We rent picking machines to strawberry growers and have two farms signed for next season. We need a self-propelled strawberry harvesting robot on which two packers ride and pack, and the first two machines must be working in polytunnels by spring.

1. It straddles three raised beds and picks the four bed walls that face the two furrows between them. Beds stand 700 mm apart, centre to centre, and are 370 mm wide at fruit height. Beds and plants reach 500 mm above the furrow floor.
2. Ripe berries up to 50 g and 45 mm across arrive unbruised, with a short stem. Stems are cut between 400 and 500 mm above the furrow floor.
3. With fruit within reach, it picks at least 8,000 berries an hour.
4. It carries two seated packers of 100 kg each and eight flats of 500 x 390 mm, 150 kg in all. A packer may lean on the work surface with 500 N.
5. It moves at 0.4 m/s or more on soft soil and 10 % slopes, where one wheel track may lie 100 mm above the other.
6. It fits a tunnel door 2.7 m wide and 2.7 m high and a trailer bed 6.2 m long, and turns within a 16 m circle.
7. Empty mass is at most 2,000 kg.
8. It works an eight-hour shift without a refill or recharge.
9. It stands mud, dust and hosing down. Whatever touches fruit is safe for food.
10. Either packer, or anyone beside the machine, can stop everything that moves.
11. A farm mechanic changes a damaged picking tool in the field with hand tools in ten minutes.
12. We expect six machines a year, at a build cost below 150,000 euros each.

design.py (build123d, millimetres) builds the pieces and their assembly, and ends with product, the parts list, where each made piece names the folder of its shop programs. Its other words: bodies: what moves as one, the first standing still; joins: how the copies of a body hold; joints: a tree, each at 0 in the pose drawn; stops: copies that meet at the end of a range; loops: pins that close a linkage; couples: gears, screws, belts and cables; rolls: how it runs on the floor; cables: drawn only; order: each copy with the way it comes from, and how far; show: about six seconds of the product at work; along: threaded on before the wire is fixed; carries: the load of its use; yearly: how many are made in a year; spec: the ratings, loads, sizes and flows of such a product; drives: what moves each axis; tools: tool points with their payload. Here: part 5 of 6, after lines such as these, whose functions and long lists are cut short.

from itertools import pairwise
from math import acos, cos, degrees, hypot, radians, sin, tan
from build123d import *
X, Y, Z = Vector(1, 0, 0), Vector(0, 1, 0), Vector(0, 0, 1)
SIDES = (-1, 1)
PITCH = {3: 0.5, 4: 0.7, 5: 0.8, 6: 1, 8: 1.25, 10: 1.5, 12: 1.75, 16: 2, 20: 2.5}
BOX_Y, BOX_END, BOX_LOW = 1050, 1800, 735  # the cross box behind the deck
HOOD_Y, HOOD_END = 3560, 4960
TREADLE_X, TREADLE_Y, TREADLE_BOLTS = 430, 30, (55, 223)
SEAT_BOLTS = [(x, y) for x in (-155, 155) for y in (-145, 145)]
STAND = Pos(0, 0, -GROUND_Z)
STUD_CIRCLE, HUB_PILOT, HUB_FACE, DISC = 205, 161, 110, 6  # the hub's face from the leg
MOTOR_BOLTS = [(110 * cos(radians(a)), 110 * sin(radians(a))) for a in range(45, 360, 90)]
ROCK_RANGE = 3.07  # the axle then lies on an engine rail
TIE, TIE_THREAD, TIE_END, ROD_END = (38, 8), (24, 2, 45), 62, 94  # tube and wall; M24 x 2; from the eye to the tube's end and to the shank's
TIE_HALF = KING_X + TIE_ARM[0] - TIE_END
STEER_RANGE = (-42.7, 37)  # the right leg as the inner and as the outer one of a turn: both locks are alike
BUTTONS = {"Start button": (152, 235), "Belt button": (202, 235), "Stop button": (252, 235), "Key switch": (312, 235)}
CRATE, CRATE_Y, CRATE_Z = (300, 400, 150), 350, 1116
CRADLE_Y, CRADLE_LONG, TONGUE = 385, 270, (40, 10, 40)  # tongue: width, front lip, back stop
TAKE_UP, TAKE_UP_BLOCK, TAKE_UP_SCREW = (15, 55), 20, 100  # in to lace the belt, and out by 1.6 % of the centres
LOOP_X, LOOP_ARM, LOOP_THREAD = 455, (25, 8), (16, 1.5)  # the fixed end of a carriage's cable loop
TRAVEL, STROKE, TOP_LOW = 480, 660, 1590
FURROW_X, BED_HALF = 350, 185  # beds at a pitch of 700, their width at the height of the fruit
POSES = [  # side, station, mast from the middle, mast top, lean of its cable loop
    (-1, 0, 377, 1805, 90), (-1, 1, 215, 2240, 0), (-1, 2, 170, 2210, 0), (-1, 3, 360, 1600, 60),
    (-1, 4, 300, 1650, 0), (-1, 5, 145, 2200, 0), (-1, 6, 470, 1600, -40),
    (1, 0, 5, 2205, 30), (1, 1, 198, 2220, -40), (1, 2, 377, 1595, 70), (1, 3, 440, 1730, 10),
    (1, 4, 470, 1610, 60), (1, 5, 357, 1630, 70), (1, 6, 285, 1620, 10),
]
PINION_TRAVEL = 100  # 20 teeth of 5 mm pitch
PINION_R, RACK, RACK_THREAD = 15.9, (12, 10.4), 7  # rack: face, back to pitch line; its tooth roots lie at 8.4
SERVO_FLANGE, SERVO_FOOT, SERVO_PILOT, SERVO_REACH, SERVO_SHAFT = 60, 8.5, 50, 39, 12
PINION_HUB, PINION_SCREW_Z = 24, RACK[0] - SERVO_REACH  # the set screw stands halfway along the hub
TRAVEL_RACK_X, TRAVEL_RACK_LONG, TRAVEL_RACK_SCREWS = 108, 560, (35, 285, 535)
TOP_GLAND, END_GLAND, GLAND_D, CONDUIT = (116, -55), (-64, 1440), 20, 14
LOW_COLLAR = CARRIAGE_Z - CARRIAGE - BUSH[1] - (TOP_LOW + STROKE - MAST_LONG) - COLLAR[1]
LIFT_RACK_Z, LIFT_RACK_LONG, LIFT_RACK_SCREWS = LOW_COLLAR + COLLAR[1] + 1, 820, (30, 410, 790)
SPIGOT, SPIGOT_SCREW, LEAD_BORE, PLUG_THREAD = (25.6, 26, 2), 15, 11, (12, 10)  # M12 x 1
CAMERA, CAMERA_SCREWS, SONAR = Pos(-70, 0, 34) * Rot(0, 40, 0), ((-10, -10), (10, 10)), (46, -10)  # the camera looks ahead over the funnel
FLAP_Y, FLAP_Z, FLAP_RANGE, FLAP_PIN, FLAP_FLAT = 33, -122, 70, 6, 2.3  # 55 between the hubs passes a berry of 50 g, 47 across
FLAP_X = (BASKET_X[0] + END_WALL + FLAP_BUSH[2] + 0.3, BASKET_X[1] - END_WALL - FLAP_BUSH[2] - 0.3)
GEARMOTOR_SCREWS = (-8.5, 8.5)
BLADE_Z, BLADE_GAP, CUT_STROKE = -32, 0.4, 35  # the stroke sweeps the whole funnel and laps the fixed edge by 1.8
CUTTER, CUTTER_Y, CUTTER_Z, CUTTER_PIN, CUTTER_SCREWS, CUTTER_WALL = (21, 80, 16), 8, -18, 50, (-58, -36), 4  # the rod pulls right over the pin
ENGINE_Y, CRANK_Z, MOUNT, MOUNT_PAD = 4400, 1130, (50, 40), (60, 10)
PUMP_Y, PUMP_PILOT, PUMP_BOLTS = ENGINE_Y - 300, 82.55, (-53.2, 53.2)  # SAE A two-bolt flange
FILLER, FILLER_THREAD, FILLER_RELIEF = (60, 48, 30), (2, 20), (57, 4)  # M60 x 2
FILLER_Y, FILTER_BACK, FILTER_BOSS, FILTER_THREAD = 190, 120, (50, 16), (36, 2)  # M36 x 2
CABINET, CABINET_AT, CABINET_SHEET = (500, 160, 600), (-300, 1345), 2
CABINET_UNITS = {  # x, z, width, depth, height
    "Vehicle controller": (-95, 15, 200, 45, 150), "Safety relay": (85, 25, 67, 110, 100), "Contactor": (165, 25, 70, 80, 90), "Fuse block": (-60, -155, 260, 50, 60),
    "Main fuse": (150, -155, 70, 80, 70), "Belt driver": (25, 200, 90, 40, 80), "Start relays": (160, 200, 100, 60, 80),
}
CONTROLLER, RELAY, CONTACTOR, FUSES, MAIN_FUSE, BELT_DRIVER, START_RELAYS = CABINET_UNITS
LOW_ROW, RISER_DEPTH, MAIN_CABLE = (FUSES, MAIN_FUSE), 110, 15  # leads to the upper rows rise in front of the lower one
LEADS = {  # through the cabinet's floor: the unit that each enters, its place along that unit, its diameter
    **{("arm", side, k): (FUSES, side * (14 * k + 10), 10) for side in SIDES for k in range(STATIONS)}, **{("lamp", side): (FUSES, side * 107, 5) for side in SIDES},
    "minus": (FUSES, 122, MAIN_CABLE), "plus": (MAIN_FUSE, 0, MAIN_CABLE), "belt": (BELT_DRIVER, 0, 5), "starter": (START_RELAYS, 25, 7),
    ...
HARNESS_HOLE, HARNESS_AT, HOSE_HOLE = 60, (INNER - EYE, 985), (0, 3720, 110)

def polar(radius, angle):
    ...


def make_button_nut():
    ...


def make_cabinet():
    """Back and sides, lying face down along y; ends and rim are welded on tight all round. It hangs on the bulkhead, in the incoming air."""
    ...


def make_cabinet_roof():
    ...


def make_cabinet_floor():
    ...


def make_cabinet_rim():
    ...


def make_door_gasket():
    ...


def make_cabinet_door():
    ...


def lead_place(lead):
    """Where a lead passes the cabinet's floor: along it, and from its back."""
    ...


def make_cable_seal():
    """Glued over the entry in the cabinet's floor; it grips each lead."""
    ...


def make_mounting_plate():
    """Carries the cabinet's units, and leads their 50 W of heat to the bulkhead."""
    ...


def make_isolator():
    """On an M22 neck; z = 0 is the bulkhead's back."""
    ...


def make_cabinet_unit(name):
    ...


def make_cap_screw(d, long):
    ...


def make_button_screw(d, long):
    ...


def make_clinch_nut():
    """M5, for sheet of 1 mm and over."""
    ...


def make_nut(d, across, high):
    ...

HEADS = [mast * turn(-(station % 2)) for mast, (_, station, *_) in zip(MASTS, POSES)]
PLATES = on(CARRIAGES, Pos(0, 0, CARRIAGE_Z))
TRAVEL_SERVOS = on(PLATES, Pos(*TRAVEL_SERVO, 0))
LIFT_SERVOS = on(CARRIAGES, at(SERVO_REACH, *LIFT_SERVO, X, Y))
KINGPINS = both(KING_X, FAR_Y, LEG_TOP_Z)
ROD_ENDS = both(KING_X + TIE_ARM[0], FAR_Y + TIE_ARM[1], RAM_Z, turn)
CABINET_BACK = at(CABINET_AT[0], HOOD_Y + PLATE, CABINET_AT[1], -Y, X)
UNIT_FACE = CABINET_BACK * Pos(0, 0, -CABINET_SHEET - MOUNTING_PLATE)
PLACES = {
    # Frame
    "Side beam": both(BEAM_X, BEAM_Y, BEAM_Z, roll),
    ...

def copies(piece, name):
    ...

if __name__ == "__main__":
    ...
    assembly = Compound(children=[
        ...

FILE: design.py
        *copies(make_cap_screw(6, 10), "Strap screw"),  # Strap screw
        *copies(make_cabinet(), "Cabinet"),  # Cabinet
        *copies(make_cabinet_roof(), "Cabinet roof"),  # Cabinet roof
        *copies(make_cabinet_floor(), "Cabinet floor"),  # Cabinet floor
        *copies(make_cabinet_rim(), "Cabinet rim"),  # Cabinet rim
        *copies(make_cable_seal(), "Cable seal"),  # Cable seal
        *copies(make_mounting_plate(), "Mounting plate"),  # Mounting plate
        *copies(make_cap_screw(6, 20), "Cabinet screw"),  # Cabinet screw
        *copies(make_nut(6, 10, 5.2), "Cabinet nut"),  # Cabinet nut
        *copies(make_cabinet_unit("Vehicle controller"), "Vehicle controller"),  # Vehicle controller
        *copies(make_cabinet_unit("Safety relay"), "Safety relay"),  # Safety relay
        *copies(make_cabinet_unit("Contactor"), "Contactor"),  # Contactor
        *copies(make_cabinet_unit("Fuse block"), "Fuse block"),  # Fuse block
        *copies(make_cabinet_unit("Main fuse"), "Main fuse"),  # Main fuse
        *copies(make_cabinet_unit("Belt driver"), "Belt driver"),  # Belt driver
        *copies(make_cabinet_unit("Start relays"), "Start relays"),  # Start relays
        *copies(make_cap_screw(4, 10), "Unit screw"),  # Unit screw
        *copies(make_isolator(), "Isolator"),  # Isolator
        *copies(make_button_nut(), "Isolator nut"),  # Isolator nut
        *copies(make_clinch_nut(), "Door nut"),  # Door nut
        *copies(make_door_gasket(), "Door gasket"),  # Door gasket
        *copies(make_cabinet_door(), "Cabinet door"),  # Cabinet door
        *copies(make_button_screw(5, 10), "Door screw"),  # Door screw
    ])


# ================================================================ Pieces

S235, S355, SLATE = "mild steel S235", "structural steel S355", "#39434c paint"
SEAT = "tractor suspension seat with armrests, on slide rails"
TREADLE_UNIT = "electric travel treadle 24 V"
WHEEL = "wheel: lugged tyre 8.3-24 on a W7 x 24 disc rim"
WHEEL_MOTOR = "planetary wheel drive 30:1 with hydraulic motor 32 cm3, 120 bar, spring brake and speed sensor"
RAM = "hydraulic steering cylinder 40/20 x 200, 120 bar, with spherical eyes and position sensor"
ROD_END_UNIT = "rod end 25, male M24 x 2, ISO 12240-4"
DRUM_MOTOR = "drum motor 24 V 60 W, 80 x 200, sealed gearing, 36 rpm, crowned and lagged with food-grade rubber"
SERVO = "DC servo motor 24 V 100 W, 3000 rpm, IP65, with encoder and 8:1 planetary head"
BRAKED_SERVO = "DC servo motor 24 V 100 W, 3000 rpm, IP65, with spring brake, encoder and 8:1 planetary head"
TRAVEL_SET = "dry rack and pinion set, 5 mm pitch: stainless rack 560 long, 20 polymer teeth on a keyed steel hub"
LIFT_SET = "dry rack and pinion set, 5 mm pitch: stainless rack 820 long, 20 polymer teeth on a keyed steel hub"
GEARMOTOR = "sealed DC gear motor 24 V 4 W, 100:1, 60 rpm, with encoder"
CUTTER_UNIT = "sealed spindle actuator 24 V 16 W, 35 mm stroke, 30 N at 180 mm/s, 45 N at 1 A, with end switches"


def made(material, finish, *names):
    return {name: {"folder": name.lower().replace(" ", "_").replace("-", "_"), "material": material, "finish": finish} for name in names}


def standard(size, *names):
    return {name: {"bought": size} for name in names}


def bought(name, finish, grams, threads=(), **more):
    return {"bought": name, "finish": finish, "grams": grams, **({"threads": threads} if threads else {}), **more}


def thread(d, start, way, long, male=False, pitch=None):
    return {"male": male, "d": d, "pitch": pitch or PITCH[d], "from": list(start), "to": list(Vector(start) + way * long)}


BUTTON_THREAD = [thread(22, (0, 0, 0), -Z, 14, True, 1)]
PINION_THREAD = [thread(4, (PINION_HUB / 2, 0, PINION_SCREW_Z), -X, (PINION_HUB - SERVO_SHAFT) / 2)]
PIECES = {
    **made(S355, SLATE, "Side beam", "Cross member", "Engine rail", "Outrigger", "Pivot member", "Pivot hanger", "Axle tube", "Leg plate", "Leg web",
           "Leg top", "Steering plate", "Rocker", "Rocker lug", "Ram lug", "King boss", "Rock boss", "Tie rod", "Row guard"),
    **made(S355, "steel", "Kingpin"),
    **made(S235, SLATE, "Beam cap", "Axle cap", "Cross box", "Kick plate", "Bay post", "Left ledge", "Right ledge", "Loop arm", "Front rim",
           "Step side", "Step back", "Deck rail", "Back rim", "Deck hanger", "Slope", "Seat bearer", "Cheek", "Seat plate", "Treadle clamp", "Box rib",
           "Cable eye", "Mount pad", "Table post", "Post cap", "Post web", "Table gusset", "Table arm", "Table rib", "Cradle", "Shelf", "Shelf leg",
           "Step hanger", "Handrail", "Tail lug", "Engine floor", "Bulkhead", "Tank floor", "Tank shell", "Tank end", "Filler neck",
           "Filter boss", "Battery tray", "Battery strap"),
    **made(S235, "white paint", "Near strip", "Far strip", "Wheel guard"),
    **made(S235, "#d9301f paint", "Hood side", "Hatch side", "Hatch", "Hood back", "Duct"),
    **made("aluminium 5052-H32", "#d9301f paint", "Hood top"),
    **made(S235, "light grey paint", "Cabinet", "Cabinet roof", "Cabinet floor", "Cabinet rim", "Cabinet door"),
    **made(S235, "zinc steel", "Pin cap", "King cap", "Take-up slide"),
    **made("alloy steel 42CrMo4", "zinc steel", "Rock pin", "Link pin", "Link spacer"),
    **made("phosphor bronze", "bronze", "King bush", "Rock bush"),
    **made("stainless steel 304", "stainless steel", "Left table", "Right table", "Idler shaft", "Roller axle", "Shim", "Flap axle", "Tail pipe",
           "Neck side", "Trough side", "Trough skirt", "Neck skirt", "Skirt stay", "Belt bed", "Head bar", "Drum keeper", "Take-up block"),
    **made("stainless steel 420", "stainless steel", "Blade"),
    **made("aluminium 6063-T6", "aluminium", "Guide"),
    **made("aluminium 6061-T6", "aluminium", "Mast", "Tower", "Carriage plate", "Stop block", "Head bracket", "Flap gear", "Idler", "Mounting plate"),
    **made("aluminium 5052-H32", "#c4c5c7 paint", "Arm cover", "Arm lid"),
    **made("acetal (POM)", "white plastic", "Slider", "Floating slider", "Mast bush", "Edge roller", "Board frame"),
    **made("PA12", "white plastic", "Gear lid", "Blade carrier", "Mast cap", "Camera holder", "Pinion guard"),
    **made("PA12", "white paint", "Basket", "Flap"),  # a food-contact epoxy seals the pores
    **made("rubber NBR", "light grey rubber", "Collar", "Lid seal"),
    **made("rubber EPDM", "white rubber", "Lip", "Flap pad"),  # food grade
    **made("rubber EPDM", "black rubber", "Cable seal"),
    **made("foam", "black rubber", "Door gasket"),
    **made("FR4", "green", "Arm board"),
    "Deck grating": bought("steel grating 34 x 38 mesh, 25 x 3 bars, 1410 x 1075", "#56636b paint", 38000, material=S235),
    "Step grating": bought("steel grating 34 x 38 mesh, 25 x 3 bars, 225 x 290", "#56636b paint", 1700, material=S235),
    "Tread grating": bought("steel grating 34 x 38 mesh, 25 x 3 bars, 225 x 290", "#56636b paint", 1700, material=S235),
    "Gas sensor": bought("gas sensor for CO and NO2, 24 V, IP65, with two alarm contacts that open", "light grey plastic", 250),
    "Bay lamp": bought("LED bar 24 V 36 W IP67", "aluminium", 1200),
    "Seat rails": bought(SEAT, "black paint", 2500, [thread(8, (x, y, 0), Z, 12) for x, y in SEAT_BOLTS]),
    "Seat base": bought(SEAT, "black paint", 4500),
    "Seat lever": bought(SEAT, "zinc steel", 90),
    "Seat rod": bought(SEAT, "zinc steel", 220),
    "Seat stud": bought(SEAT, "zinc steel", 12),
    "Seat column": bought(SEAT, "black paint", 9500),
    "Seat knob": bought(SEAT, "light grey plastic", 100),
    "Seat cushion": bought(SEAT, "#23272e plastic", 1500),
    "Seat back": bought(SEAT, "#23272e plastic", 2400),
    "Treadle base": bought(TREADLE_UNIT, "zinc steel", 1300, [thread(6, (0, y, 0), Z, 6) for y in TREADLE_BOLTS]),
    "Treadle": bought(TREADLE_UNIT, "dark grey paint", 500),
    "Foot switch": bought("foot switch 24 V 3 A IP67, belt pause", "aluminium", 400),
    "Tyre": bought(WHEEL, "#4d443a rubber", 24000),
    "Rim": bought(WHEEL, "#d5d8db paint", 19000),
    "Wheel motor": bought(WHEEL_MOTOR, "black paint", 28000, [thread(16, (0, y, z), X, 26) for y, z in MOTOR_BOLTS]),
    "Wheel hub": bought(WHEEL_MOTOR, "steel", 10000, [thread(18, (HUB_FACE, *polar(STUD_CIRCLE / 2, 60 * k)), X, 25, True, 1.5) for k in range(6)]),
    "Wheel nut": bought("wheel nut M18 x 1.5", "zinc steel", 45, [thread(18, (0, 0, 0), Z, 15, False, 1.5)]),
    "Row sensor": bought("ultrasonic row sensor 24 V, 20 to 250 mm, IP67", "black plastic", 90),
    "Ram barrel": bought(RAM, "black paint", 3200),
    "Ram rod": bought(RAM, "chrome", 1500),
    "Ram ball": bought(RAM, "steel", 60),
    "Rod end": bought(ROD_END_UNIT, "zinc steel", 560, [thread(TIE_THREAD[0], (-ROD_END, 0, 0), X, 53, True, TIE_THREAD[1])]),
    "Rod end ball": bought(ROD_END_UNIT, "steel", 60),
    "Start button": bought("push button 22 mm 24 V 3 A, start", "white plastic", 35, BUTTON_THREAD),
    "Belt button": bought("push button 22 mm 24 V 3 A, belt", "#1a9b8c plastic", 35, BUTTON_THREAD),
    "Key switch": bought("key switch 22 mm 24 V 10 A", "chrome", 35, BUTTON_THREAD),
    "Stop button": bought("emergency stop button 22 mm, two channels, 24 V 3 A", "red plastic", 45, BUTTON_THREAD),
    "Mushroom": bought("emergency stop mushroom button 22 mm, two channels, 24 V 3 A", "red plastic", 60, BUTTON_THREAD),
    "Button nut": bought("ring nut M22 x 1", "black plastic", 3, [thread(22, (0, 0, 0), Z, 6, False, 1)]),
    "Lever switch": bought("lever switch 12 mm 24 V 5 A IP67", "chrome", 30, [thread(12, (0, 0, 0), -Z, 12, True, 1)]),
    "Crate": bought("stacking crate 400 x 300 x 150", "#d92a32 plastic", 900, material="HDPE", prop=True),
    "Punnet tray": bought("punnet tray 210 x 165", "black plastic", 150, material="PP", prop=True),
    "Flat": bought("cardboard berry flat 500 x 390", "#4a3529 paint", 350, material="card", inside="#c8834c paint", prop=True),
    "Belt": bought("cleated conveyor belt, food-grade PU, 200 wide, with hinge lacing", "#2b7fe0 plastic", 7500, material="TPU"),
    "Drum motor": bought(DRUM_MOTOR, "steel", 3200),
    "Drum shell": bought(DRUM_MOTOR, "stainless steel", 1800),
    "Travel rack": bought(TRAVEL_SET, "stainless steel", 550, [thread(4, (x, 0, 0), Y, RACK_THREAD) for x in TRAVEL_RACK_SCREWS]),
    "Travel pinion": bought(TRAVEL_SET, "steel", 60, PINION_THREAD),
    "Lift rack": bought(LIFT_SET, "stainless steel", 800, [thread(4, (0, 0, z), Y, RACK_THREAD) for z in LIFT_RACK_SCREWS]),
    "Lift pinion": bought(LIFT_SET, "steel", 60, PINION_THREAD),
    "Travel servo": bought(SERVO, "black paint", 1250),
    "Travel shaft": bought(SERVO, "steel", 55),
    "Lift servo": bought(BRAKED_SERVO, "black paint", 1500),
    "Lift shaft": bought(BRAKED_SERVO, "steel", 55),
    "Inner buffer": bought("polyurethane buffer 9 x 12, 90 Shore A, on an M4 stud", "black rubber", 2, [thread(4, (0, 0, 0), -Z, 7, True)]),
    "Outer buffer": bought("polyurethane buffer 9 x 12, 90 Shore A, on an M4 stud", "black rubber", 2, [thread(4, (0, 0, 0), -Z, 7, True)]),
    "Loop plug": bought("elbow plug on M16 bulkhead socket, 2 poles 24 V 30 A and 4 for signals, IP67", "black plastic", 60, [thread(LOOP_THREAD[0], (0, 0, 0), -Z, 14, True, LOOP_THREAD[1])]),
    "Bus end": bought("CAN terminating plug 120 ohm on M12 bulkhead socket, IP67", "black plastic", 25, [thread(12, (0, 0, 0), -Z, 14, True, 1)]),
    "Breather": bought("membrane vent M12 x 1, IP67", "stainless steel", 30, [thread(12, (0, 0, 0), -Z, 10, True, 1)]),
    "Travel switch": bought("inductive sensor M12 x 1, 24 V, 4 mm on all metals, 32 long", "stainless steel", 25, [thread(12, (0, 0, 0), -Z, 12, True, 1)]),
    "Lift switch": bought("inductive sensor M8 x 1, 24 V, 2 mm on all metals, 42 long", "stainless steel", 18, [thread(8, (0, 0, 0), -Z, 22, True, 1)]),
    "Gland": bought("conduit gland M20 x 1.5", "light grey plastic", 12, [thread(GLAND_D, (0, 0, 0), -Z, 9, True, 1.5)]),
    "Gland nut": bought("gland lock nut M20 x 1.5", "light grey plastic", 3, [thread(GLAND_D, (0, 0, 0), Z, 5, False, 1.5)]),
    "Camera": bought("colour camera 24 V 2 W, 30 images a second, 90 degree lens, ripeness threshold on board, IP67", "black paint", 60, [thread(3, (x, y, 0), Z, 7) for x, y in CAMERA_SCREWS]),
    "Ground sensor": bought("ultrasonic sensor M12 x 1, 24 V, 400 mm range", "chrome", 25, [thread(12, (0, 0, -42), Z, 58, True, 1)]),
    "Flap bush": bought("flanged polymer plain bearing 6 x 8 x 7", "#d8c26a plastic", 0.3, material="acetal (POM)"),
    "Flap gearmotor": bought(GEARMOTOR, "steel", 105, [thread(3, (0, y, 0), Z, 5) for y in GEARMOTOR_SCREWS]),
    "Gearmotor shaft": bought(GEARMOTOR, "steel", 5),
    "Cutter drive": bought(CUTTER_UNIT, "black plastic", 90, [thread(3, (CUTTER[0] / 2, y, 0), -X, 6) for y in CUTTER_SCREWS]),
    "Cutter rod": bought(CUTTER_UNIT, "stainless steel", 9),
    "Grommet": bought("rubber grommet for a 60 hole", "black rubber", 12, material="rubber EPDM"),
    "Engine mount": bought("rubber mount 50 x 40, M8", "black rubber", 150, [thread(8, (0, 0, 0), -Z, 12, True), thread(8, (0, 0, MOUNT[1]), -Z, 14)]),
    "Engine": bought("diesel engine 21 kW, three cylinders, with pusher fan, energise-to-run fuel solenoid, starter and 24 V 150 A alternator", "#6b7075 paint", 135000, [thread(10, (x, PUMP_Y - ENGINE_Y, 0), Y, 24) for x in PUMP_BOLTS]),
    "Pipe clamp": bought("exhaust sleeve clamp 40 x 50 for a butt joint, stainless", "stainless steel", 150),
    "Pump": bought("tandem pump, SAE A: variable piston pump 18 cm3 with charge pump and 24 V control, and steering gear pump 2.5 cm3, 120 bar", "black paint", 19500),
    "Cooler": bought("water and oil cooler 25 kW with fan shroud", "black paint", 18000),
    "Valve block": bought("valve block 24 V: flow divider with slip orifices for turning, relief valves, open-centre proportional steering valve, brake release, normally open dump valve", "aluminium", 9500),
    "Filler cap": bought("vented filler cap M60 x 2 with NBR gasket", "black plastic", 60, [thread(FILLER[0], (0, 0, 0), -Z, 18, False, FILLER_THREAD[0])]),
    "Tank filter": bought("tank top filter 25 L/min with dip tube and return tube", "white paint", 900, [thread(FILTER_THREAD[0], (0, 0, 0), -Z, FILTER_BOSS[1], True, FILTER_THREAD[1])]),
    "Battery": bought("lead-acid battery 12 V 74 Ah", "black plastic", 18000),
    "Vehicle controller": bought("vehicle controller 24 V, CAN, 32 inputs, 16 outputs of 4 A on a supply pin of their own", "aluminium", 1200),
    "Safety relay": bought("two-channel safety relay 24 V, four safety contacts of 6 A and one signal contact", "yellow plastic", 400),
    "Contactor": bought("DC contactor 24 V 300 A with mirror contact", "black plastic", 900),
    "Fuse block": bought("fuse block 24 V, 14 x 20 A and 6 x 10 A", "black plastic", 500),
    "Belt driver": bought("DC motor driver 24 V 10 A with enable input and soft start", "aluminium", 250),
    "Start relays": bought("relay box 24 V: starter relay 70 A and glow relay 70 A, each fused 40 A", "black plastic", 300),
    "Main fuse": bought("fuse holder 24 V with a 300 A and a 10 A fuse", "black plastic", 300),
    "Isolator": bought("battery isolator switch 24 V 300 A", "red plastic", 300, [thread(22, (0, 0, 0), Z, 12, True, 1)]),
    "Isolator nut": bought("ring nut M22 x 1", "black plastic", 3, [thread(22, (0, 0, 0), Z, 6, False, 1)]),
    "Grease nipple": bought("grease nipple M6, DIN 71412 A", "zinc steel", 3, [thread(6, (0, 0, 0), -Z, 6, True)]),
    "Guide pin": bought("knurled pin 5 x 110, stainless", "stainless steel", 17),
    "Head plug": bought("plug on M12 bulkhead socket, 12 poles, 24 V 1.5 A, IP67", "black plastic", 25, [thread(PLUG_THREAD[0], (0, 0, 0), -Z, PLUG_THREAD[1] - 2, True, 1)]),
    "Hose grommet": bought("rubber grommet for a 110 hole", "black rubber", 25, material="rubber EPDM"),
    "Port cover": bought("blind rubber grommet for a 220 hole", "black rubber", 170, material="rubber NBR"),
    "Battery pad": bought("sponge rubber strip 40 x 6, self-adhesive", "black rubber", 15, material="rubber EPDM"),
    "Pole fuse": bought("battery terminal clamp with cover and 400 A fuse", "red plastic", 150),
    **standard("ISO4035 M12x1", "Lever nut", "Sensor nut", "Breather nut"),
    **standard("BEARING 6004", "Idler inner ring", "Idler outer ring"),
    **standard("ISO7380 M5x8", "Strip screw", "Guard screw", "Hatch screw"),
    **standard("ISO7380 M5x10", "Lamp screw", "Table screw", "Hood screw", "Housing screw", "Door screw"),
    **standard("ISO4762 M8x16", "Seat bolt"),
    **standard("ISO4762 M6x40", "Treadle bolt"),
    **standard("ISO4017 M16x35", "Motor bolt"),
    **standard("ISO4762 M8x20", "Engine bolt"),
    **standard("ISO4762 M8x25", "Skid screw"),
    **standard("ISO4762 M10x25", "King cap screw"),
    **standard("ISO4762 M4x30", "Row sensor screw"),
    **standard("ISO4762 M12x30", "Pin cap screw"),
    **standard("ISO7380 M8x20", "Drum screw"),
    **standard("ISO4762 M8x35", "Tail screw"),
    **standard("ISO4017 M8x100", "Take-up screw"),
    **standard("ISO4032 M8", "Take-up nut"),
    **standard("ISO4762 M6x25", "Neck bolt", "Tail bolt"),
    **standard("ISO7089 M6", "Conveyor washer"),
    **standard("ISO4762 M6x20", "Cabinet screw"),
    **standard("ISO4762 M6x12", "Guide bolt"),
    **standard("ISO4762 M6x10", "Foot screw", "Tank screw", "Strap screw"),
    **standard("ISO7380 M6x10", "Panel screw"),
    **standard("ISO4762 M4x8", "Travel rack screw", "Lift rack screw"),
    **standard("ISO4026 M4x6", "Travel set screw", "Lift set screw"),
    **standard("ISO4762 M4x12", "Holder screw", "Stop block screw"),
    **standard("ISO4762 M5x25", "Slider screw", "Upper bush screw"),
    **standard("ISO4762 M5x16", "Tower screw", "Travel servo screw", "Lift servo screw"),
    **standard("ISO4762 M5x35", "Lower bush screw"),
    **standard("ISO4762 M3x12", "Board screw"),
    **standard("ISO4762 M3x10", "Camera screw"),
    **standard("TAPPING 3.5x9.5", "Cap screw"),
    **standard("ISO7380 M4x8", "Bracket screw", "Keeper screw", "Gas sensor screw"),
    **standard("TAPPING 3.5x19", "Neck screw", "Pinion guard screw"),
    **standard("TAPPING 2.9x13", "Gear lid screw"),
    **standard("ISO7380 M3x6", "Gearmotor screw"),
    **standard("ISO7380 M3x8", "Cutter screw"),
    **standard("TAPPING 2.2x6.5", "Blade screw"),
    **standard("TAPPING 2.2x9.5", "Carrier screw"),
    **standard("ISO4762 M10x30", "Pump bolt"),
    **standard("ISO4762 M4x10", "Unit screw"),
    **standard("CLINCH M5", "Guard nut", "Hood nut", "Hatch nut", "Door nut"),
    **standard("ISO4032 M6", "Cabinet nut"),
    **standard("ISO7040 M6", "Conveyor nut"),
    **standard("ISO7040 M20", "Link nut"),
    **standard("ISO7089 M20", "Link washer"),
    **standard("ISO4035 M24x2", "Tie nut"),
}
PIECES["Filler neck"]["threads"] = [thread(FILLER[0], (0, 0, FILLER[2]), -Z, FILLER_THREAD[1], True, FILLER_THREAD[0])]
PIECES["Tie rod"]["threads"] = [thread(TIE_THREAD[0], (side * TIE_HALF, 0, 0), -X * side, TIE_THREAD[2], False, TIE_THREAD[1]) for side in SIDES]


# ================================================================ Bodies and joints

ARMS = range(len(POSES))


def every(*names):
    return [f"{name}-{k + 1}" for name in names for k in range(len(PLACES[name]))]


def share(part, parts, *names):
    """One of so many equal shares of each piece's copies: a side's, a leg's or an arm's."""
    return [copy for name in names for count in [len(PLACES[name]) // parts] for copy in every(name)[part * count:(part + 1) * count]]


def of_arm(arm, *names):
    return share(arm, len(ARMS), *names)


def place_of(copy):
    name, _, number = copy.rpartition("-")
    return PLACES[name][int(number) - 1]


def point(frame, x=0, y=0, z=0):
    return [round(v, 3) for v in (frame * Pos(x, y, z)).position]


def heading(frame, way):
    return [round(v, 4) + 0.0 for v in (frame * Pos(way)).position - frame.position]


def joint(name, kind, parent, frame, way, limits=None, **more):
    return {"name": name, "type": kind, "on": parent, "moves": name, "at": point(STAND * frame), "axis": heading(frame, way), **({"range": limits} if limits else {}), **more}


def drive(name, by, rated, peak, speed, **more):
    return {"joint": name, "by": by, "rated": rated, "peak": peak, "speed": speed, **more}


WHEELS = ("near left wheel", "near right wheel", "far left wheel", "far right wheel")
IDLER_NAMES = ("knee drum", "foot drum", "tail drum")
ROLLER_NAMES = ("left knee roller", "left foot roller", "right knee roller", "right foot roller")
LEG_PIECES = ("Leg plate", "Leg web", "Wheel motor", "Motor bolt", "Row guard", "Skid screw", "Row sensor", "Row sensor screw")
KING_PIECES, LINK_PIECES = ("Steering plate", "Kingpin", "King cap", "King cap screw"), ("Link pin", "Link spacer", "Link washer", "Link nut")
BODIES = {
    "frame": ["Side beam-1"],
    "rocker": [*every("Rocker", "Rocker lug", "Ram lug", "King boss", "King bush", "Rock boss", "Rock bush", "Grease nipple"), *share(3, 4, *LINK_PIECES), "Ram ball-2"],
    "left leg": [*share(2, 4, *LEG_PIECES), *share(0, 2, *KING_PIECES), *share(0, 4, *LINK_PIECES), "Rod end ball-1"],
    "steering": [*share(3, 4, *LEG_PIECES), *share(1, 2, *KING_PIECES), *share(1, 4, *LINK_PIECES), *share(2, 4, *LINK_PIECES), "Rod end ball-2", "Ram ball-1"],
    "tie rod": every("Tie rod", "Rod end", "Tie nut"),
    "ram": ["Ram barrel-1"],
    "ram rod": ["Ram rod-1"],
    **{wheel: share(k, 4, "Tyre", "Rim", "Wheel hub", "Wheel nut") for k, wheel in enumerate(WHEELS)},
    "conveyor": ["Drum shell-1"],
    **{idler: share(k, 3, "Idler", "Idler outer ring") for k, idler in enumerate(IDLER_NAMES)},
    **{roller: [copy] for roller, copy in zip(ROLLER_NAMES, every("Edge roller"))},
}
JOINTS = [
    joint("rocker", "hinge", "frame", PLACES["Rocker"][0], Y, [-ROCK_RANGE, ROCK_RANGE], holds_by="load"),
    joint("steering", "hinge", "rocker", KINGPINS[1], Z, list(STEER_RANGE)),
    joint("left leg", "hinge", "rocker", KINGPINS[0], Z),
    joint("tie rod", "hinge", "steering", ROD_ENDS[1], Z),  # the balls tilt only to take up the weldments' errors
    joint("ram", "hinge", "rocker", PLACES["Ram barrel"][0], Z),
    joint("ram rod", "slide", "ram", PLACES["Ram rod"][0], X),
    *[joint(wheel, "hinge", parent, place, X) for wheel, parent, place in zip(WHEELS, ("frame", "frame", "left leg", "steering"), PLACES["Tyre"])],
    joint("conveyor", "hinge", "frame", PLACES["Drum shell"][0], Z),
    *[joint(idler, "hinge", "frame", place, Z) for idler, place in zip(IDLER_NAMES + ROLLER_NAMES, PLACES["Idler"] + PLACES["Edge roller"])],
]
LOOPS = [
    {"between": ["tie rod", "left leg"], "at": point(STAND * ROD_ENDS[0]), "axis": [0, 0, 1]},
    {"between": ["ram rod", "steering"], "at": point(STAND * PLACES["Ram rod"][0]), "axis": [0, 0, 1]},
]
STOPS = [{"joint": "rocker", "at": -side * ROCK_RANGE, "between": ["Rocker-1", rail]} for side, rail in zip(SIDES, every("Engine rail"))]
STOPS += [{"joint": "steering", "at": lock, "between": ["Ram rod-1", "Ram barrel-1"]} for lock in STEER_RANGE]
COUPLES = [{"follows": idler, "drive": "conveyor", "between": [copy, "Drum shell-1"], "belt": "Belt-1"} for idler, copy in zip(IDLER_NAMES, every("Idler"))]
COUPLES += [{"follows": roller, "drive": "conveyor", "between": [copy, "Drum shell-1"], "belt": "Belt-1", "crossed": True} for roller, copy in zip(ROLLER_NAMES, every("Edge roller"))]
DRIVES = [
    *[drive(wheel, share(k, 4, "Wheel motor", "Wheel hub"), 1200, 1450, 58, brake=True) for k, wheel in enumerate(WHEELS)],  # 32 cm3 x 30 x 0.8 at 100 and 120 bar; 0.5 m/s, and at picking pace the motor still turns 30 rpm
    drive("steering", ["Ram barrel-1", "Ram rod-1"], 1200, 1300, 15),  # 942 mm2 on the rod side, 110 and 120 bar, 117 of lever at full lock
    drive("conveyor", ["Drum motor-1", "Drum shell-1"], 12, 20, 205),  # 0.15 m/s; forward, the upper strand runs to the packers
]
TOOLS = []

for arm, (_, station, x, top, _) in enumerate(POSES):
    n = arm + 1
    opposite = next(other for other in ARMS if other != arm and POSES[other][1] == station)
    way_to_belt = {f"lift {n}": TOP_LOW + STROKE - top, f"carriage {opposite + 1}": TRAVEL - POSES[opposite][2]}  # head up, the station's other arm out
    flap_ends = [[of_arm(arm, name)[k] for name in ("Flap", "Flap pad", "Flap axle", "Flap gear")] for k in (0, 1)]
    blades, blade_screws, bushes, collars = (of_arm(arm, name) for name in ("Blade", "Blade screw", "Mast bush", "Collar"))
    BODIES |= {
        f"carriage {n}": of_arm(
            arm, "Carriage plate", "Slider", "Floating slider", "Slider screw", "Tower", "Tower screw", "Mast bush", "Lower bush screw", "Upper bush screw", "Travel servo",
            "Travel servo screw", "Lift servo", "Lift servo screw", "Travel switch", "Lift switch", "Board frame", "Arm board", "Board screw", "Arm cover", "Arm lid",
            "Lid seal", "Breather", "Breather nut", "Housing screw", "Gland", "Gland nut", "Pinion guard", "Pinion guard screw"),
        f"travel pinion {n}": of_arm(arm, "Travel shaft", "Travel pinion", "Travel set screw"),
        f"lift pinion {n}": of_arm(arm, "Lift shaft", "Lift pinion", "Lift set screw"),
        f"lift {n}": [blades[0], *blade_screws[:2], *of_arm(
            arm, "Mast", "Lift rack", "Lift rack screw", "Collar", "Mast cap", "Cap screw", "Head bracket", "Bracket screw", "Camera", "Camera screw", "Ground sensor",
            "Sensor nut", "Basket", "Neck screw", "Flap bush", "Gear lid", "Gear lid screw", "Flap gearmotor", "Gearmotor screw", "Cutter drive", "Cutter screw",
            "Camera holder", "Holder screw", "Guide pin", "Head plug", "Lip")],
        f"flap {n}": [*flap_ends[1], f"Gearmotor shaft-{n}"],
        f"twin flap {n}": flap_ends[0],
        f"cutter {n}": [blades[1], *blade_screws[2:], *of_arm(arm, "Blade carrier", "Carrier screw", "Cutter rod")],
    }
    JOINTS += [
        joint(f"carriage {n}", "slide", "frame", PLATES[arm], X, [-x, TRAVEL - x], after=way_to_belt),
        joint(f"travel pinion {n}", "hinge", f"carriage {n}", TRAVEL_SERVOS[arm], Z),
        joint(f"lift {n}", "slide", f"carriage {n}", PLATES[arm], Z, [TOP_LOW - top, TOP_LOW + STROKE - top], after={f"carriage {n}": FURROW_X - x}),
        joint(f"lift pinion {n}", "hinge", f"carriage {n}", LIFT_SERVOS[arm], Z),
        joint(f"flap {n}", "hinge", f"lift {n}", place_of(flap_ends[1][0]), X, [0, FLAP_RANGE]),
        joint(f"twin flap {n}", "hinge", f"lift {n}", place_of(flap_ends[0][0]), X),
        joint(f"cutter {n}", "slide", f"lift {n}", place_of(f"Cutter rod-{n}"), -Y, [0, CUT_STROKE]),
    ]
    STOPS += [
        {"joint": f"carriage {n}", "at": -x, "between": [f"Floating slider-{n}", f"Inner buffer-{opposite + 1}"]},
        {"joint": f"carriage {n}", "at": TRAVEL - x, "between": [of_arm(arm, "Slider")[1], f"Outer buffer-{n}"]},
        {"joint": f"lift {n}", "at": TOP_LOW - top, "between": [collars[1], bushes[1]]},
        {"joint": f"lift {n}", "at": TOP_LOW + STROKE - top, "between": [collars[0], bushes[0]]},
    ]
    COUPLES += [
        {"follows": f"travel pinion {n}", "drive": f"carriage {n}", "ratio": -360 / PINION_TRAVEL, "between": [f"Travel pinion-{n}", f"Travel rack-{n}"], "unit": True},
        {"follows": f"lift pinion {n}", "drive": f"lift {n}", "ratio": -360 / PINION_TRAVEL, "between": [f"Lift pinion-{n}", f"Lift rack-{n}"], "unit": True},
        {"follows": f"twin flap {n}", "drive": f"flap {n}", "ratio": 1, "between": of_arm(arm, "Flap gear")},
    ]
    DRIVES += [  # a servo gives 0.32 N m x 8 x 0.9 on a pitch radius of 15.9, 1.8 times that on the board's 9 A, and 625 mm/s; two strokes of 633 and two of 416 make the slowest pick, of 5.6 s
        drive(f"carriage {n}", of_arm(arm, "Travel servo", "Travel shaft"), 145, 260, 500),
        drive(f"lift {n}", of_arm(arm, "Lift servo", "Lift shaft"), 145, 260, 500, brake=True),
        drive(f"flap {n}", of_arm(arm, "Flap gearmotor", "Gearmotor shaft"), 0.3, 0.8, 240),  # homed once on the shut flaps, then run by its encoder
        drive(f"cutter {n}", of_arm(arm, "Cutter drive", "Cutter rod"), 30, 45, 180),
    ]
    TOOLS.append({"on": f"Basket-{n}", "at": point(STAND * HEADS[arm], sum(FLAP_X) / 2, 0, FLAP_Z), "payload_kg": 0.05})


# ================================================================ Joins


def joined(kind, first, *others):
    """Joins each copy to the one that stands at the same point of the other list."""
    listed = lambda item: every(item) if isinstance(item, str) else item
    a = listed(first)
    return [[a[k * len(a) // n], b[k * len(b) // n], kind] for b in map(listed, others) for n in [max(len(a), len(b))] for k in range(n)]


NEAR_LEGS, FAR_LEGS = (share(k, 2, "Leg plate") for k in (0, 1))
POST_EYES, BEAM_EYES, FAR_EYES = (every("Cable eye")[first:first + 6] for first in (0, 6, 12))
JOINS = [
    # MIG fillet welds
    *joined("weld", "Side beam", "Beam cap", "Cross member", "Outrigger", "Axle tube", "Cross box", "Bay post", "Deck hanger", "Engine floor"),
    *joined("weld", "Engine rail", "Cross member", "Outrigger", "Engine floor", ["Pivot member-1"], ["Pivot member-2"]),
    *joined("weld", "Pivot member", "Pivot hanger"),
    *joined("weld", "Axle tube", "Axle cap", "Leg top"),
    *joined("weld", "Axle cap", "Leg top"),
    *joined("weld", "Leg plate", "Leg web", every("Leg top", "Steering plate")),
    *joined("weld", "Leg web", every("Leg top", "Steering plate")),
    *joined("weld", "Steering plate", "Kingpin"),
    *joined("weld", "Rocker", "Rocker lug", "Ram lug", "Rock boss"),
    *joined("weld", "King boss", "Rocker lug"),
    *joined("weld", every("Left ledge", "Right ledge"), "Bay post", "Loop arm"),
    *joined("weld", "Deck rail", "Front rim", "Step back", "Back rim", "Deck hanger", "Slope", "Cheek", "Deck grating", "Step grating"),
    *joined("weld", "Step side", "Front rim", "Step back", "Step grating"),
    *joined("weld", "Step hanger", "Step side", "Tread grating"),
    *joined("weld", "Handrail", "Step back"),
    *joined("weld", "Kick plate", "Back rim", "Cross box"),
    *joined("weld", "Seat bearer", "Slope", "Cheek", "Seat plate", every("Beam cap")[::2]),
    *joined("weld", "Cheek", "Side beam", "Deck hanger", "Axle tube", every("Beam cap")[::2]),
    *joined("weld", "Cross box", "Table post", "Shelf leg", "Box rib"),
    *joined("weld", "Side beam", "Box rib", BEAM_EYES),
    *joined("weld", "Outrigger", FAR_EYES),
    *joined("weld", POST_EYES, [post for k in (0, 1) for post in share(k, 2, "Bay post")[:-1]]),
    *joined("weld", "Table arm", "Table post", "Post cap", "Table gusset", "Table rib", "Cradle"),
    *joined("weld", "Table post", "Post cap", "Table gusset"),
    *joined("weld", "Post web", "Cross box", "Axle tube"),
    *joined("weld", "Shelf", "Shelf leg"),
    *joined("weld", "Cross member", "Tail lug"),
    *joined("weld", "Engine floor", "Bulkhead", "Battery tray", "Mount pad"),
    *joined("weld", "Neck side", "Trough side", "Head bar", ["Belt bed-1"], ["Belt bed-2"]),
    *joined("weld", "Trough side", "Trough skirt", "Take-up block", ["Belt bed-3"], ["Belt bed-4"]),
    *joined("weld", "Skirt stay", "Neck side", "Neck skirt"),
    *joined("weld", "Neck skirt", "Trough skirt"),
    *joined("weld", "Tank shell", "Tank floor", "Tank end", "Filler neck", "Filter boss"),
    *joined("weld", "Tank end", "Tank floor"),
    *joined("weld", "Hood back", "Duct"),
    *joined("weld", ["Duct-1"], ["Duct-2"]),
    *joined("weld", "Cabinet", "Cabinet roof", "Cabinet floor", "Cabinet rim"),
    *joined("weld", "Cabinet rim", "Cabinet roof", "Cabinet floor"),
    *joined("weld", "Arm cover", "Arm lid"),  # TIG
    *joined("press", "King bush", "King boss"),
    *joined("press", "Rock bush", "Rock boss"),
    *joined("press", "Idler inner ring", "Idler shaft"),
    *joined("press", "Idler outer ring", "Idler"),
    *joined("press", "Flap bush", "Basket"),  # in reamed seats, their flanges caught by the flap
    *joined("press", "Guide pin", "Basket"),
    *joined("clamp", "Pole fuse", ["Battery-1"]),
    *joined("clamp", "Pipe clamp", "Tail pipe", "Engine"),
    *joined("glue", "Battery pad", "Battery strap"),  # self-adhesive
    *joined("press", "Guard nut", "Cheek"),
    *joined("press", "Hood nut", every("Hatch side", "Hood side")),
    *joined("press", "Hatch nut", "Hatch side"),
    *joined("press", "Door nut", "Cabinet rim"),
    *joined("glue", "Door gasket", "Cabinet door"),
    *joined("glue", "Cable seal", "Cabinet floor"),
    *joined("glue", "Collar", "Mast"),
    *joined("glue", "Lid seal", "Arm lid"),
    *joined("glue", "Lip", "Basket"),
    *joined("glue", "Flap pad", "Flap"),
    *joined("rests", "Crate", "Cradle"),
    *joined("rests", "Punnet tray", every("Left table", "Right table")),
    *joined("rests", share(0, 2, "Flat"), "Shelf"),
    *joined("rests", share(1, 2, "Flat"), share(0, 2, "Flat")),
    *joined("rests", "Foot switch", "Deck grating"),
]


# ================================================================ Order of assembly


def put(what, way, travel):
    """Steps for copies that come from way, as each copy itself sees it; those that come alike share a step."""
    steps = {}
    for copy in every(what) if isinstance(what, str) else what:
        steps.setdefault(tuple(heading(place_of(copy), way)), []).append(copy)
    return [{"put": together, "from": list(direction), "travel": travel} for direction, together in steps.items()]


def lay(what, way, travel):
    """One step from a direction of the vehicle's."""
    return [{"put": every(what) if isinstance(what, str) else what, "from": list(way), "travel": travel}]


def from_flanks(name, travel, outward=1):
    return [step for k, side in enumerate(SIDES) for step in lay(share(k, 2, name), X * side * outward, travel)]


def screws(*what, travel=45):
    return [step for item in what for step in put(item, Z, travel)]


def group(name, first, *steps):
    return [{"group": name, "steps": [{"put": first}, *[step for some in steps for step in some]]}]


def arm_steps(arm):
    n, behind = arm + 1, Vector(heading(HEADS[arm], X))
    mine = lambda *names: of_arm(arm, *names)
    blades, bushes, collars, sliders = mine("Blade"), mine("Mast bush"), mine("Collar"), mine("Slider")
    return [
        *group(f"flap drive {n}", mine("Gear lid"), put(mine("Flap gearmotor", "Gearmotor shaft"), Z, 20), screws(mine("Gearmotor screw"), travel=10)),
        *group(f"eye {n}", mine("Camera holder"), put(mine("Camera"), Z, 15), screws(mine("Camera screw"), travel=15)),
        *group(f"head top {n}", mine("Head bracket"), lay([f"@eye {n}"], Z, 30), screws(mine("Holder screw"), mine("Head plug"), travel=15), put(mine("Ground sensor"), Z, 50),
               screws(mine("Sensor nut"), travel=40)),
        *[step for k in (0, 1) for step in group(f"flap {n}{'ab'[k]}", [mine("Flap")[k]], put([mine("Flap pad")[k]], -Y + Z, 60))],
        *group(f"head {n}", mine("Basket"), put(mine("Lip"), Z, 10), put(mine("Blade carrier"), Z, 15), screws(mine("Guide pin"), travel=115), put(mine("Cutter drive", "Cutter rod"), Z, 20),
               screws(mine("Cutter screw", "Carrier screw", "Flap bush"), travel=12), lay([f"@flap {n}a"], -Z, 55), lay([f"@flap {n}b"], -Z, 55),
               put(mine("Flap axle"), Z, 100), put(mine("Flap gear")[:1], Z, 20), put(mine("Flap gear")[1:], Z, 20), lay([f"@flap drive {n}"], behind, 20),
               screws(mine("Gear lid screw"), travel=15), lay(blades[:1], -behind, 30), lay(blades[1:], Z, 10), screws(mine("Blade screw"), travel=10),
               lay([f"@head top {n}"], Z, 45), screws(mine("Neck screw"), travel=22)),
        *group(f"mast {n}", mine("Mast"), put(mine("Lift rack"), Y, 10), screws(mine("Lift rack screw")), put(collars[:1], -Z, LOW_COLLAR + 10)),
        *group(f"housing {n}", mine("Arm lid"), put(mine("Arm cover")[:1], -Y, 20), put(mine("Arm cover")[1:], Y, 20), put(mine("Lid seal"), Z, 10),
               screws(mine("Gland", "Breather"), mine("Gland nut", "Breather nut"), travel=12)),
        *group(f"arm {n}", mine("Carriage plate"), put(mine("Tower"), Z, 10), screws(mine("Tower screw"), travel=20), put(bushes[:1], -Z, 10), screws(mine("Lower bush screw")),
               screws(mine("Travel switch"), mine("Lift switch")), put(mine("Board frame"), Z, 10), put(mine("Arm board"), Z, 10), screws(mine("Board screw"), travel=15),
               put(mine("Travel servo", "Travel shaft"), Z, 50), screws(mine("Travel servo screw"), travel=20), put(mine("Travel pinion"), -Z, 30),
               screws(mine("Travel set screw"), travel=10), put(mine("Pinion guard"), -Z, 60), screws(mine("Pinion guard screw"), travel=22),
               put(sliders[:1] + mine("Floating slider"), -Z, 10), lay(sliders[1:], heading(PLATES[arm], X), 30), screws(mine("Slider screw")),
               put(mine("Lift servo", "Lift shaft"), Z, 50), screws(mine("Lift servo screw"), travel=20), put(mine("Lift pinion"), -Z, 30),
               screws(mine("Lift set screw"), travel=10), put(bushes[1:], Z, 10), screws(mine("Upper bush screw")), lay([f"@mast {n}"], -Z, 1000),
               put(collars[1:], Z, 80), put(mine("Mast cap"), Z, 70), screws(mine("Cap screw"), travel=12), lay([f"@head {n}"], -Z, 80), screws(mine("Bracket screw"), travel=10),
               lay([f"@housing {n}"], Z, 1100), screws(mine("Housing screw"), travel=15)),
        *group(f"guide {n}", mine("Guide"), put(mine("Travel rack", "Stop block"), Y, 10), screws(mine("Travel rack screw", "Stop block screw"), mine("Inner buffer"))),
    ]


def station_steps(station):
    left, right = (arm for arm in ARMS if POSES[arm][1] == station)
    return [
        *arm_steps(left), *arm_steps(right),
        *group(f"station {station + 1}", [f"@guide {right + 1}"], lay([f"@arm {right + 1}"], X, 850), lay([f"@guide {left + 1}"], -X, 1450), lay([f"@arm {left + 1}"], -X, 850)),
        *lay([f"@station {station + 1}"], Z, 1150),
    ]


def leg_steps(leg):
    mine = lambda *names: share(leg, 4, *names)
    return [
        *put(mine("Wheel motor", "Wheel hub"), X, 130), *screws(mine("Motor bolt"), travel=140), *lay(mine("Row guard"), -Z, 20), *screws(mine("Skid screw")),
        *put(mine("Row sensor"), Z, 10), *screws(mine("Row sensor screw")), *lay(mine("Tyre", "Rim"), X * SIDES[leg % 2], 250), *screws(mine("Wheel nut")),
    ]


ORDER = [
    {"put": ["Axle tube-1"]},
    *from_flanks("Axle cap", 20), *lay("Leg top", -Z, 20), *lay(NEAR_LEGS, -Z, 20), *lay(share(0, 2, "Leg web"), -Z, 20),
    *lay("Side beam", Z, 20), *lay(every("Beam cap")[::2], -Y, 20), *lay(every("Beam cap")[1::2], Y, 20), *lay("Cross member", Z, 150), *lay("Tail lug", -Y, 20),
    *lay("Engine rail", Z, 150), *lay("Outrigger", Z, 150), *lay("Pivot member", Z, 150), *lay("Pivot hanger", -Z, 130),
    *lay("Deck hanger", -Z, 20), *lay("Deck rail", -Z, 20), *lay("Back rim", -Z, 50), *lay("Kick plate", -Y, 80), *lay("Cross box", Z, 200), *lay("Post web", Y, BOX_END - BOX_Y),
    *lay("Box rib", -Z, 20), *lay("Front rim", -Y, 20),
    *lay("Step back", -Z, 50), *from_flanks("Step side", 50), *lay("Deck grating", -Z, 50), *lay("Step grating", -Z, 50),
    *lay("Step hanger", -Z, 20), *lay("Tread grating", Z, 50), *lay("Handrail", Z, 20),
    *lay("Slope", Z, 20), *lay("Seat bearer", Z, 50), *from_flanks("Cheek", 20), *lay("Seat plate", Z, 20),
    *lay("Bay post", Z, 20), *lay(every("Left ledge", "Right ledge"), Z, 100), *lay("Loop arm", Z, 20), *put("Cable eye", -X, 20),
    *lay("Table post", Z, 20), *lay("Post cap", Z, 20), *lay("Table arm", -Y, 20), *lay("Table gusset", -Z, 20), *from_flanks("Table rib", 20), *lay("Cradle", -Z, 20),
    *lay("Shelf leg", Z, 20), *lay("Shelf", Z, 40),
    *lay("Engine floor", Z, 20), *lay("Bulkhead", Z, 20), *lay(every("Battery tray", "Mount pad"), Z, 20),
    *[step for k in (0, 1) for step in group(
        f"leg {k + 3}", [FAR_LEGS[k]], lay(share(k + 2, 4, "Leg web"), -X * SIDES[k], 20), lay(share(k, 2, "Steering plate"), Z, 20), lay(share(k, 2, "Kingpin"), -Z, 200))],
    *group("far axle", ["Rocker-1"], lay("Rock boss", Y, 150), lay("Ram lug", Y, 20), lay(every("Rocker lug")[::2], -Z, 20), lay(every("Rocker lug")[1::2], Z, 20),
           lay("King boss", Z, 170), screws("King bush", "Rock bush", travel=50), lay(["@leg 3"], -Z, 180), lay(["@leg 4"], -Z, 180), screws("King cap", "King cap screw", "Grease nipple")),
    *group("tie rod", ["Tie rod-1"], screws("Tie nut"), *[put(share(k, 2, "Rod end", "Rod end ball"), X, 50) for k in (0, 1)]),
    *lay(["@far axle"], -Z, 150), *put("Rock pin", -Z, 190), *screws("Pin cap", "Pin cap screw"),
    *screws("Link spacer", travel=15), *lay(["@tie rod"], -Y, 80), *lay(every("Ram barrel", "Ram rod", "Ram ball"), Y, 80), *screws("Link pin", travel=95), *screws("Link washer", "Link nut", travel=35),
    *[step for leg in range(4) for step in leg_steps(leg)],
    *screws("Guard nut", travel=5), *from_flanks("Wheel guard", 20), *from_flanks("Near strip", 20), *from_flanks("Far strip", 20), *from_flanks("Bay lamp", 90, -1), *screws("Guard screw", "Strip screw", "Lamp screw", travel=15),

    *screws("Engine mount"), *lay("Engine", Z, 50), *screws("Engine bolt", travel=25), *lay("Pump", -Y, 20), *screws("Pump bolt", travel=32),
    *lay("Cooler", Y, 40), *lay("Valve block", Z, 20), *screws("Foot screw", travel=15),
    *[step for k in (0, 1) for step in group(
        f"tank {k + 1}", share(k, 2, "Tank floor"), lay(share(k, 2, "Tank shell"), Z, 20), lay(share(k, 2, "Tank end"), Z, 340), put(share(k, 2, "Filler neck", "Filter boss"), Z, 20),
        put(share(k, 2, "Tank filter"), Z, 320), put(share(k, 2, "Filler cap"), Z, 20))],
    *lay(["@tank 1"], Z, 50), *lay(["@tank 2"], Z, 50), *screws("Tank screw", travel=15), *lay(["Battery-1"], Z, 20), *lay(["Battery-2"], Z, 200),
    *lay("Battery pad", Z, 20), *lay("Battery strap", Z, 200), *screws("Strap screw", travel=15), *lay("Pole fuse", Z, 25),
    *group("cabinet", ["Cabinet-1"], put("Cabinet roof", Y, 10), put("Cabinet floor", -Y, 10), put("Cabinet rim", -Z, 10), screws("Door nut", travel=5),
           put("Mounting plate", -Z, 170), put("Cable seal", Y, 2)),
    *lay(["@cabinet"], Y, 20), *screws("Cabinet screw", "Cabinet nut", travel=25),
    *put("Isolator", -Z, 45), *screws("Isolator nut"), *put(every(*CABINET_UNITS), -Z, 170), *screws("Unit screw", travel=170),
    *group("door", ["Cabinet door-1"], put("Door gasket", Z, 10)), *lay(["@door"], Y, 20),
    *screws("Door screw", "Grommet", "Hose grommet", travel=15),

    *group("left table", ["Left table-1"], screws(["Mushroom-1"], ["Button nut-5"], travel=55)),
    *group("right table", ["Right table-1"], screws(every(*BUTTONS, "Lever switch"), every("Button nut")[:4], "Lever nut", travel=55)),
    *lay(["@left table"], Z, 60), *lay(["@right table"], Z, 60), *screws("Table screw", travel=15), *screws(every("Mushroom")[1:], every("Button nut")[5:]),
    *[step for k in range(3) for step in group(
        f"drum {k + 1}", share(k, 3, "Idler"), put(share(k, 3, "Idler shaft"), Z, 210),
        *[put(share(2 * k + end, 6, "Idler inner ring", "Idler outer ring"), Z, 20) for end in (0, 1)])],
    *[step for k in range(4) for step in group(f"roller {k + 1}", share(k, 4, "Edge roller"), put(share(k, 4, "Roller axle"), Z, 30))],
    *group("conveyor", ["Neck side-1"], lay(["Trough side-1"], Y, 20), lay("Belt bed", X, 20), lay("Head bar", X, 20), lay(["Neck side-2"], X, 20), lay(["Trough side-2"], X, 20),
           lay("Trough skirt", Z, 40), lay("Skirt stay", Z, 20), lay("Neck skirt", Z, 150), from_flanks("Take-up block", 20),
           lay(["Drum motor-1", "Drum shell-1"], Z, 100), lay(["@drum 1"], -Z, 260), lay(["@drum 2"], -Z, 100), lay(["@drum 3"], Z, 130),
           *[lay([f"@roller {k + 1}"], Z * SIDES[k % 2], 160) for k in range(4)], from_flanks("Drum keeper", 15),
           screws("Keeper screw", "Drum screw", "Take-up slide", "Tail screw", "Take-up nut"), screws("Take-up screw", travel=TAKE_UP_SCREW + 10),
           [{"put": ["Belt-1"], "in_place": "threaded"}]),
    *lay(["@conveyor"], Z, 800), *screws("Neck bolt", "Tail bolt", travel=70), *lay("Shim", Z, 120), *screws("Conveyor washer", "Conveyor nut", travel=18),
    *screws("Outer buffer", "Loop plug", "Bus end", travel=20),
    *[step for station in sorted({pose[1] for pose in POSES}) for step in station_steps(station)],
    *screws("Guide bolt", travel=65),

    *group("hatch side", ["Hatch side-1"], screws(share(0, 2, "Hood nut"), "Hatch nut", travel=5)), *group("hood side", ["Hood side-1"], screws(share(1, 2, "Hood nut"), travel=5)),
    *group("hood back", ["Hood back-1"], lay(["Duct-1"], -Y, 20), lay(["Duct-2"], -Y, 100)), *group("tail pipe", ["Tail pipe-1"], put("Pipe clamp", -Z, 30)),
    *lay(["@hatch side"], Z, 20), *lay(["@hood side"], Z, 20), *lay(["@hood back"], Z, 580), *screws("Panel screw", travel=15), *lay(["@tail pipe"], Z, 110),
    *lay("Hood top", Z, 400), *lay("Hatch", -X, 20), *screws("Hood screw", "Hatch screw", "Port cover", travel=15),
    *[step for k in (0, 1) for step in lay(share(k, 2, *[name for name, piece in PIECES.items() if piece.get("bought") == SEAT]), Z, 30)], *screws("Seat bolt", travel=20),
    *lay(every("Treadle base", "Treadle"), Z, 20), *lay("Treadle clamp", -Z, 20), *screws("Treadle bolt"), *lay("Foot switch", Z, 20),
    *lay("Gas sensor", Z, 20), *screws("Gas sensor screw", travel=10),
    {"put": ["Crate-1"], "path": [[0, 0, TONGUE[1] + 1], [0, -CRATE[1] - 10, 0]]}, *lay("Punnet tray", Z, 20), *lay(share(0, 2, "Flat"), Z, 20), *lay(share(1, 2, "Flat"), Z, 20),
]


# ================================================================ Cables and hoses
#
# 24 V main rail (22 to 29 V), 70 mm2: two 12 V 74 Ah batteries in series - 400 A pole fuse - isolator on the bulkhead - starter, 150 A alternator and 300 A main fuse.
# 24 V drive rail, 300 A: main fuse - contactor - fuse block. All arms at their peak, with belt and lamps, draw 290 A; in work they draw about 90 A.
#   The batteries lie straight on this rail: they give the peaks and take the braking energy.
# 24 V control rail, 10 A: main fuse - safety relay, gas sensors and the vehicle controller's logic.
# Safety relay: its two channels run through all four stop buttons and both gas sensors' alarm contacts, and a reset starts nothing by itself. Its own contacts, with no program between, hold
#   the contactor: without it arms, belt and all of the controller's outputs are dead, and the lift brakes close;
#   the dump valve: open, it lets off the charge pressure, so the pump centres and the wheel brakes close, and it bypasses the steering pump;
#   the engine's fuel solenoid.
# Each arm, 20 A fuse, 19.9 A at its peak: 2 x 4 mm2 from the fuse block to its loop plug, then through the sideways loop to the board's J1.
#   The board makes 5 V and 3.3 V. J2: travel servo (9 A peak) and encoder. J3: lift servo (9 A peak), brake (0.25 A) and encoder. J5, J6: home switches. J7: bus and station code.
#   J4: through the mast loop and the mast to the head plug, and on to flap motor (0.5 A) and its encoder, cutter (1 A peak), camera (RS-485) and ground sensor.
#   On the board, one 1 A fuse guards the 24 V core of the head lead, and another those of the brake and the home switches.
#   Both leads have a loop inside the housing that lets it rise 200.
# CAN, 125 kbit/s: one line from the left bus end along the bay, through the vehicle controller and back to the right bus end, 120 ohm in each; a stub of 2 m to each board.
# Fuse block, 10 A each: belt driver - drum motor (2.5 A); both bay lamps (1.5 A each); the controller's outputs.
# Start relays, 40 A each from the main fuse: starter solenoid (25 A) and glow plugs (20 A).
# Vehicle controller: inputs from panel, treadle, foot switch, engine, four row sensors, four speed sensors and the ram's position sensor;
#   outputs to the start relays' coils, the belt driver's enable (belt button on, foot switch off), the throttle, the pump's control and the valve block.
# Oil: right tank - piston pump - valve block - wheel drives (120 bar) and their brakes (20 bar to release); the pump's case drains to the tank.
#   Right tank - gear pump (6 L/min) - valve block - steering ram (120 bar). Valve block - cooler - tank.
# Diesel: left tank - engine and back. Air: engine floor - cabinet and engine - fan in its shroud - cooler - duct - hood back. Exhaust: silencer - tail pipe.


def cable(d, *stretches, finish="black rubber"):
    """Each stretch is a body, the frame that its points are given in, and points with the cable's heading there."""
    return {"d": d, "finish": finish, "through": [[body, point(STAND * frame, *spot), heading(frame, way.normalized())] for body, frame, *spots in stretches for spot, way in spots]}


def fixed(d, *spots, finish="black rubber"):
    return cable(d, ("frame", Pos(), *spots), finish=finish)


CABINET_FLOOR, BUS_LANE = CABINET_AT[1] - CABINET[2] / 2, 12


def port(name, along=0, face=-Z):
    """Where a lead enters a unit in the cabinet, from below, from above or from the front, and its heading there."""
    x, z, _, deep, high = CABINET_UNITS[name]
    front = UNIT_FACE.position.Y + deep
    return (CABINET_AT[0] + x + along, front - 12 * abs(face.Z), CABINET_AT[1] + z + face.Z * high / 2), -face


def backward(*spots):
    return [(spot, -way) for spot, way in reversed(spots)]


def riser(lead):
    """Up through the cable seal: straight into the lower row of units, past their fronts to the upper rows."""
    (unit, along, _), y = LEADS[lead], CABINET_BACK.position.Y + lead_place(lead)[1]
    (x, _, z), _ = end = port(unit, along, -Z if unit in (*LOW_ROW, RELAY) else Y)
    return [((x, y, CABINET_FLOOR), Z), ((x, y, CABINET_FLOOR + 8 if unit in LOW_ROW else z - 55), Z), end]


def to_cabinet(side, lane, lead):
    """Along the bay and through a grommet, where the lanes lie on two rings."""
    u, v = polar(17, 40 * lane) if lane < 9 else polar(7, 90 * lane)
    x, z, behind = side * HARNESS_AT[0] + u, HARNESS_AT[1] + v, HOOD_Y + 65 + 1.5 * lane
    rise = riser(lead)
    return [((x, HOOD_Y - 60, z), Y), ((x, HOOD_Y + 20, z), Y), ((x - side * 50, behind, z), -X * side), ((rise[0][0][0] + side * 50, behind, z), -X * side), *rise]


def from_cabinet(lead):
    """Down through the cabinet's floor and toward the vehicle's middle."""
    rise = riser(lead)
    x, y, _ = rise[0][0]
    return [*backward(*rise), ((x + 40, y + 10, CABINET_FLOOR - 35), X)]
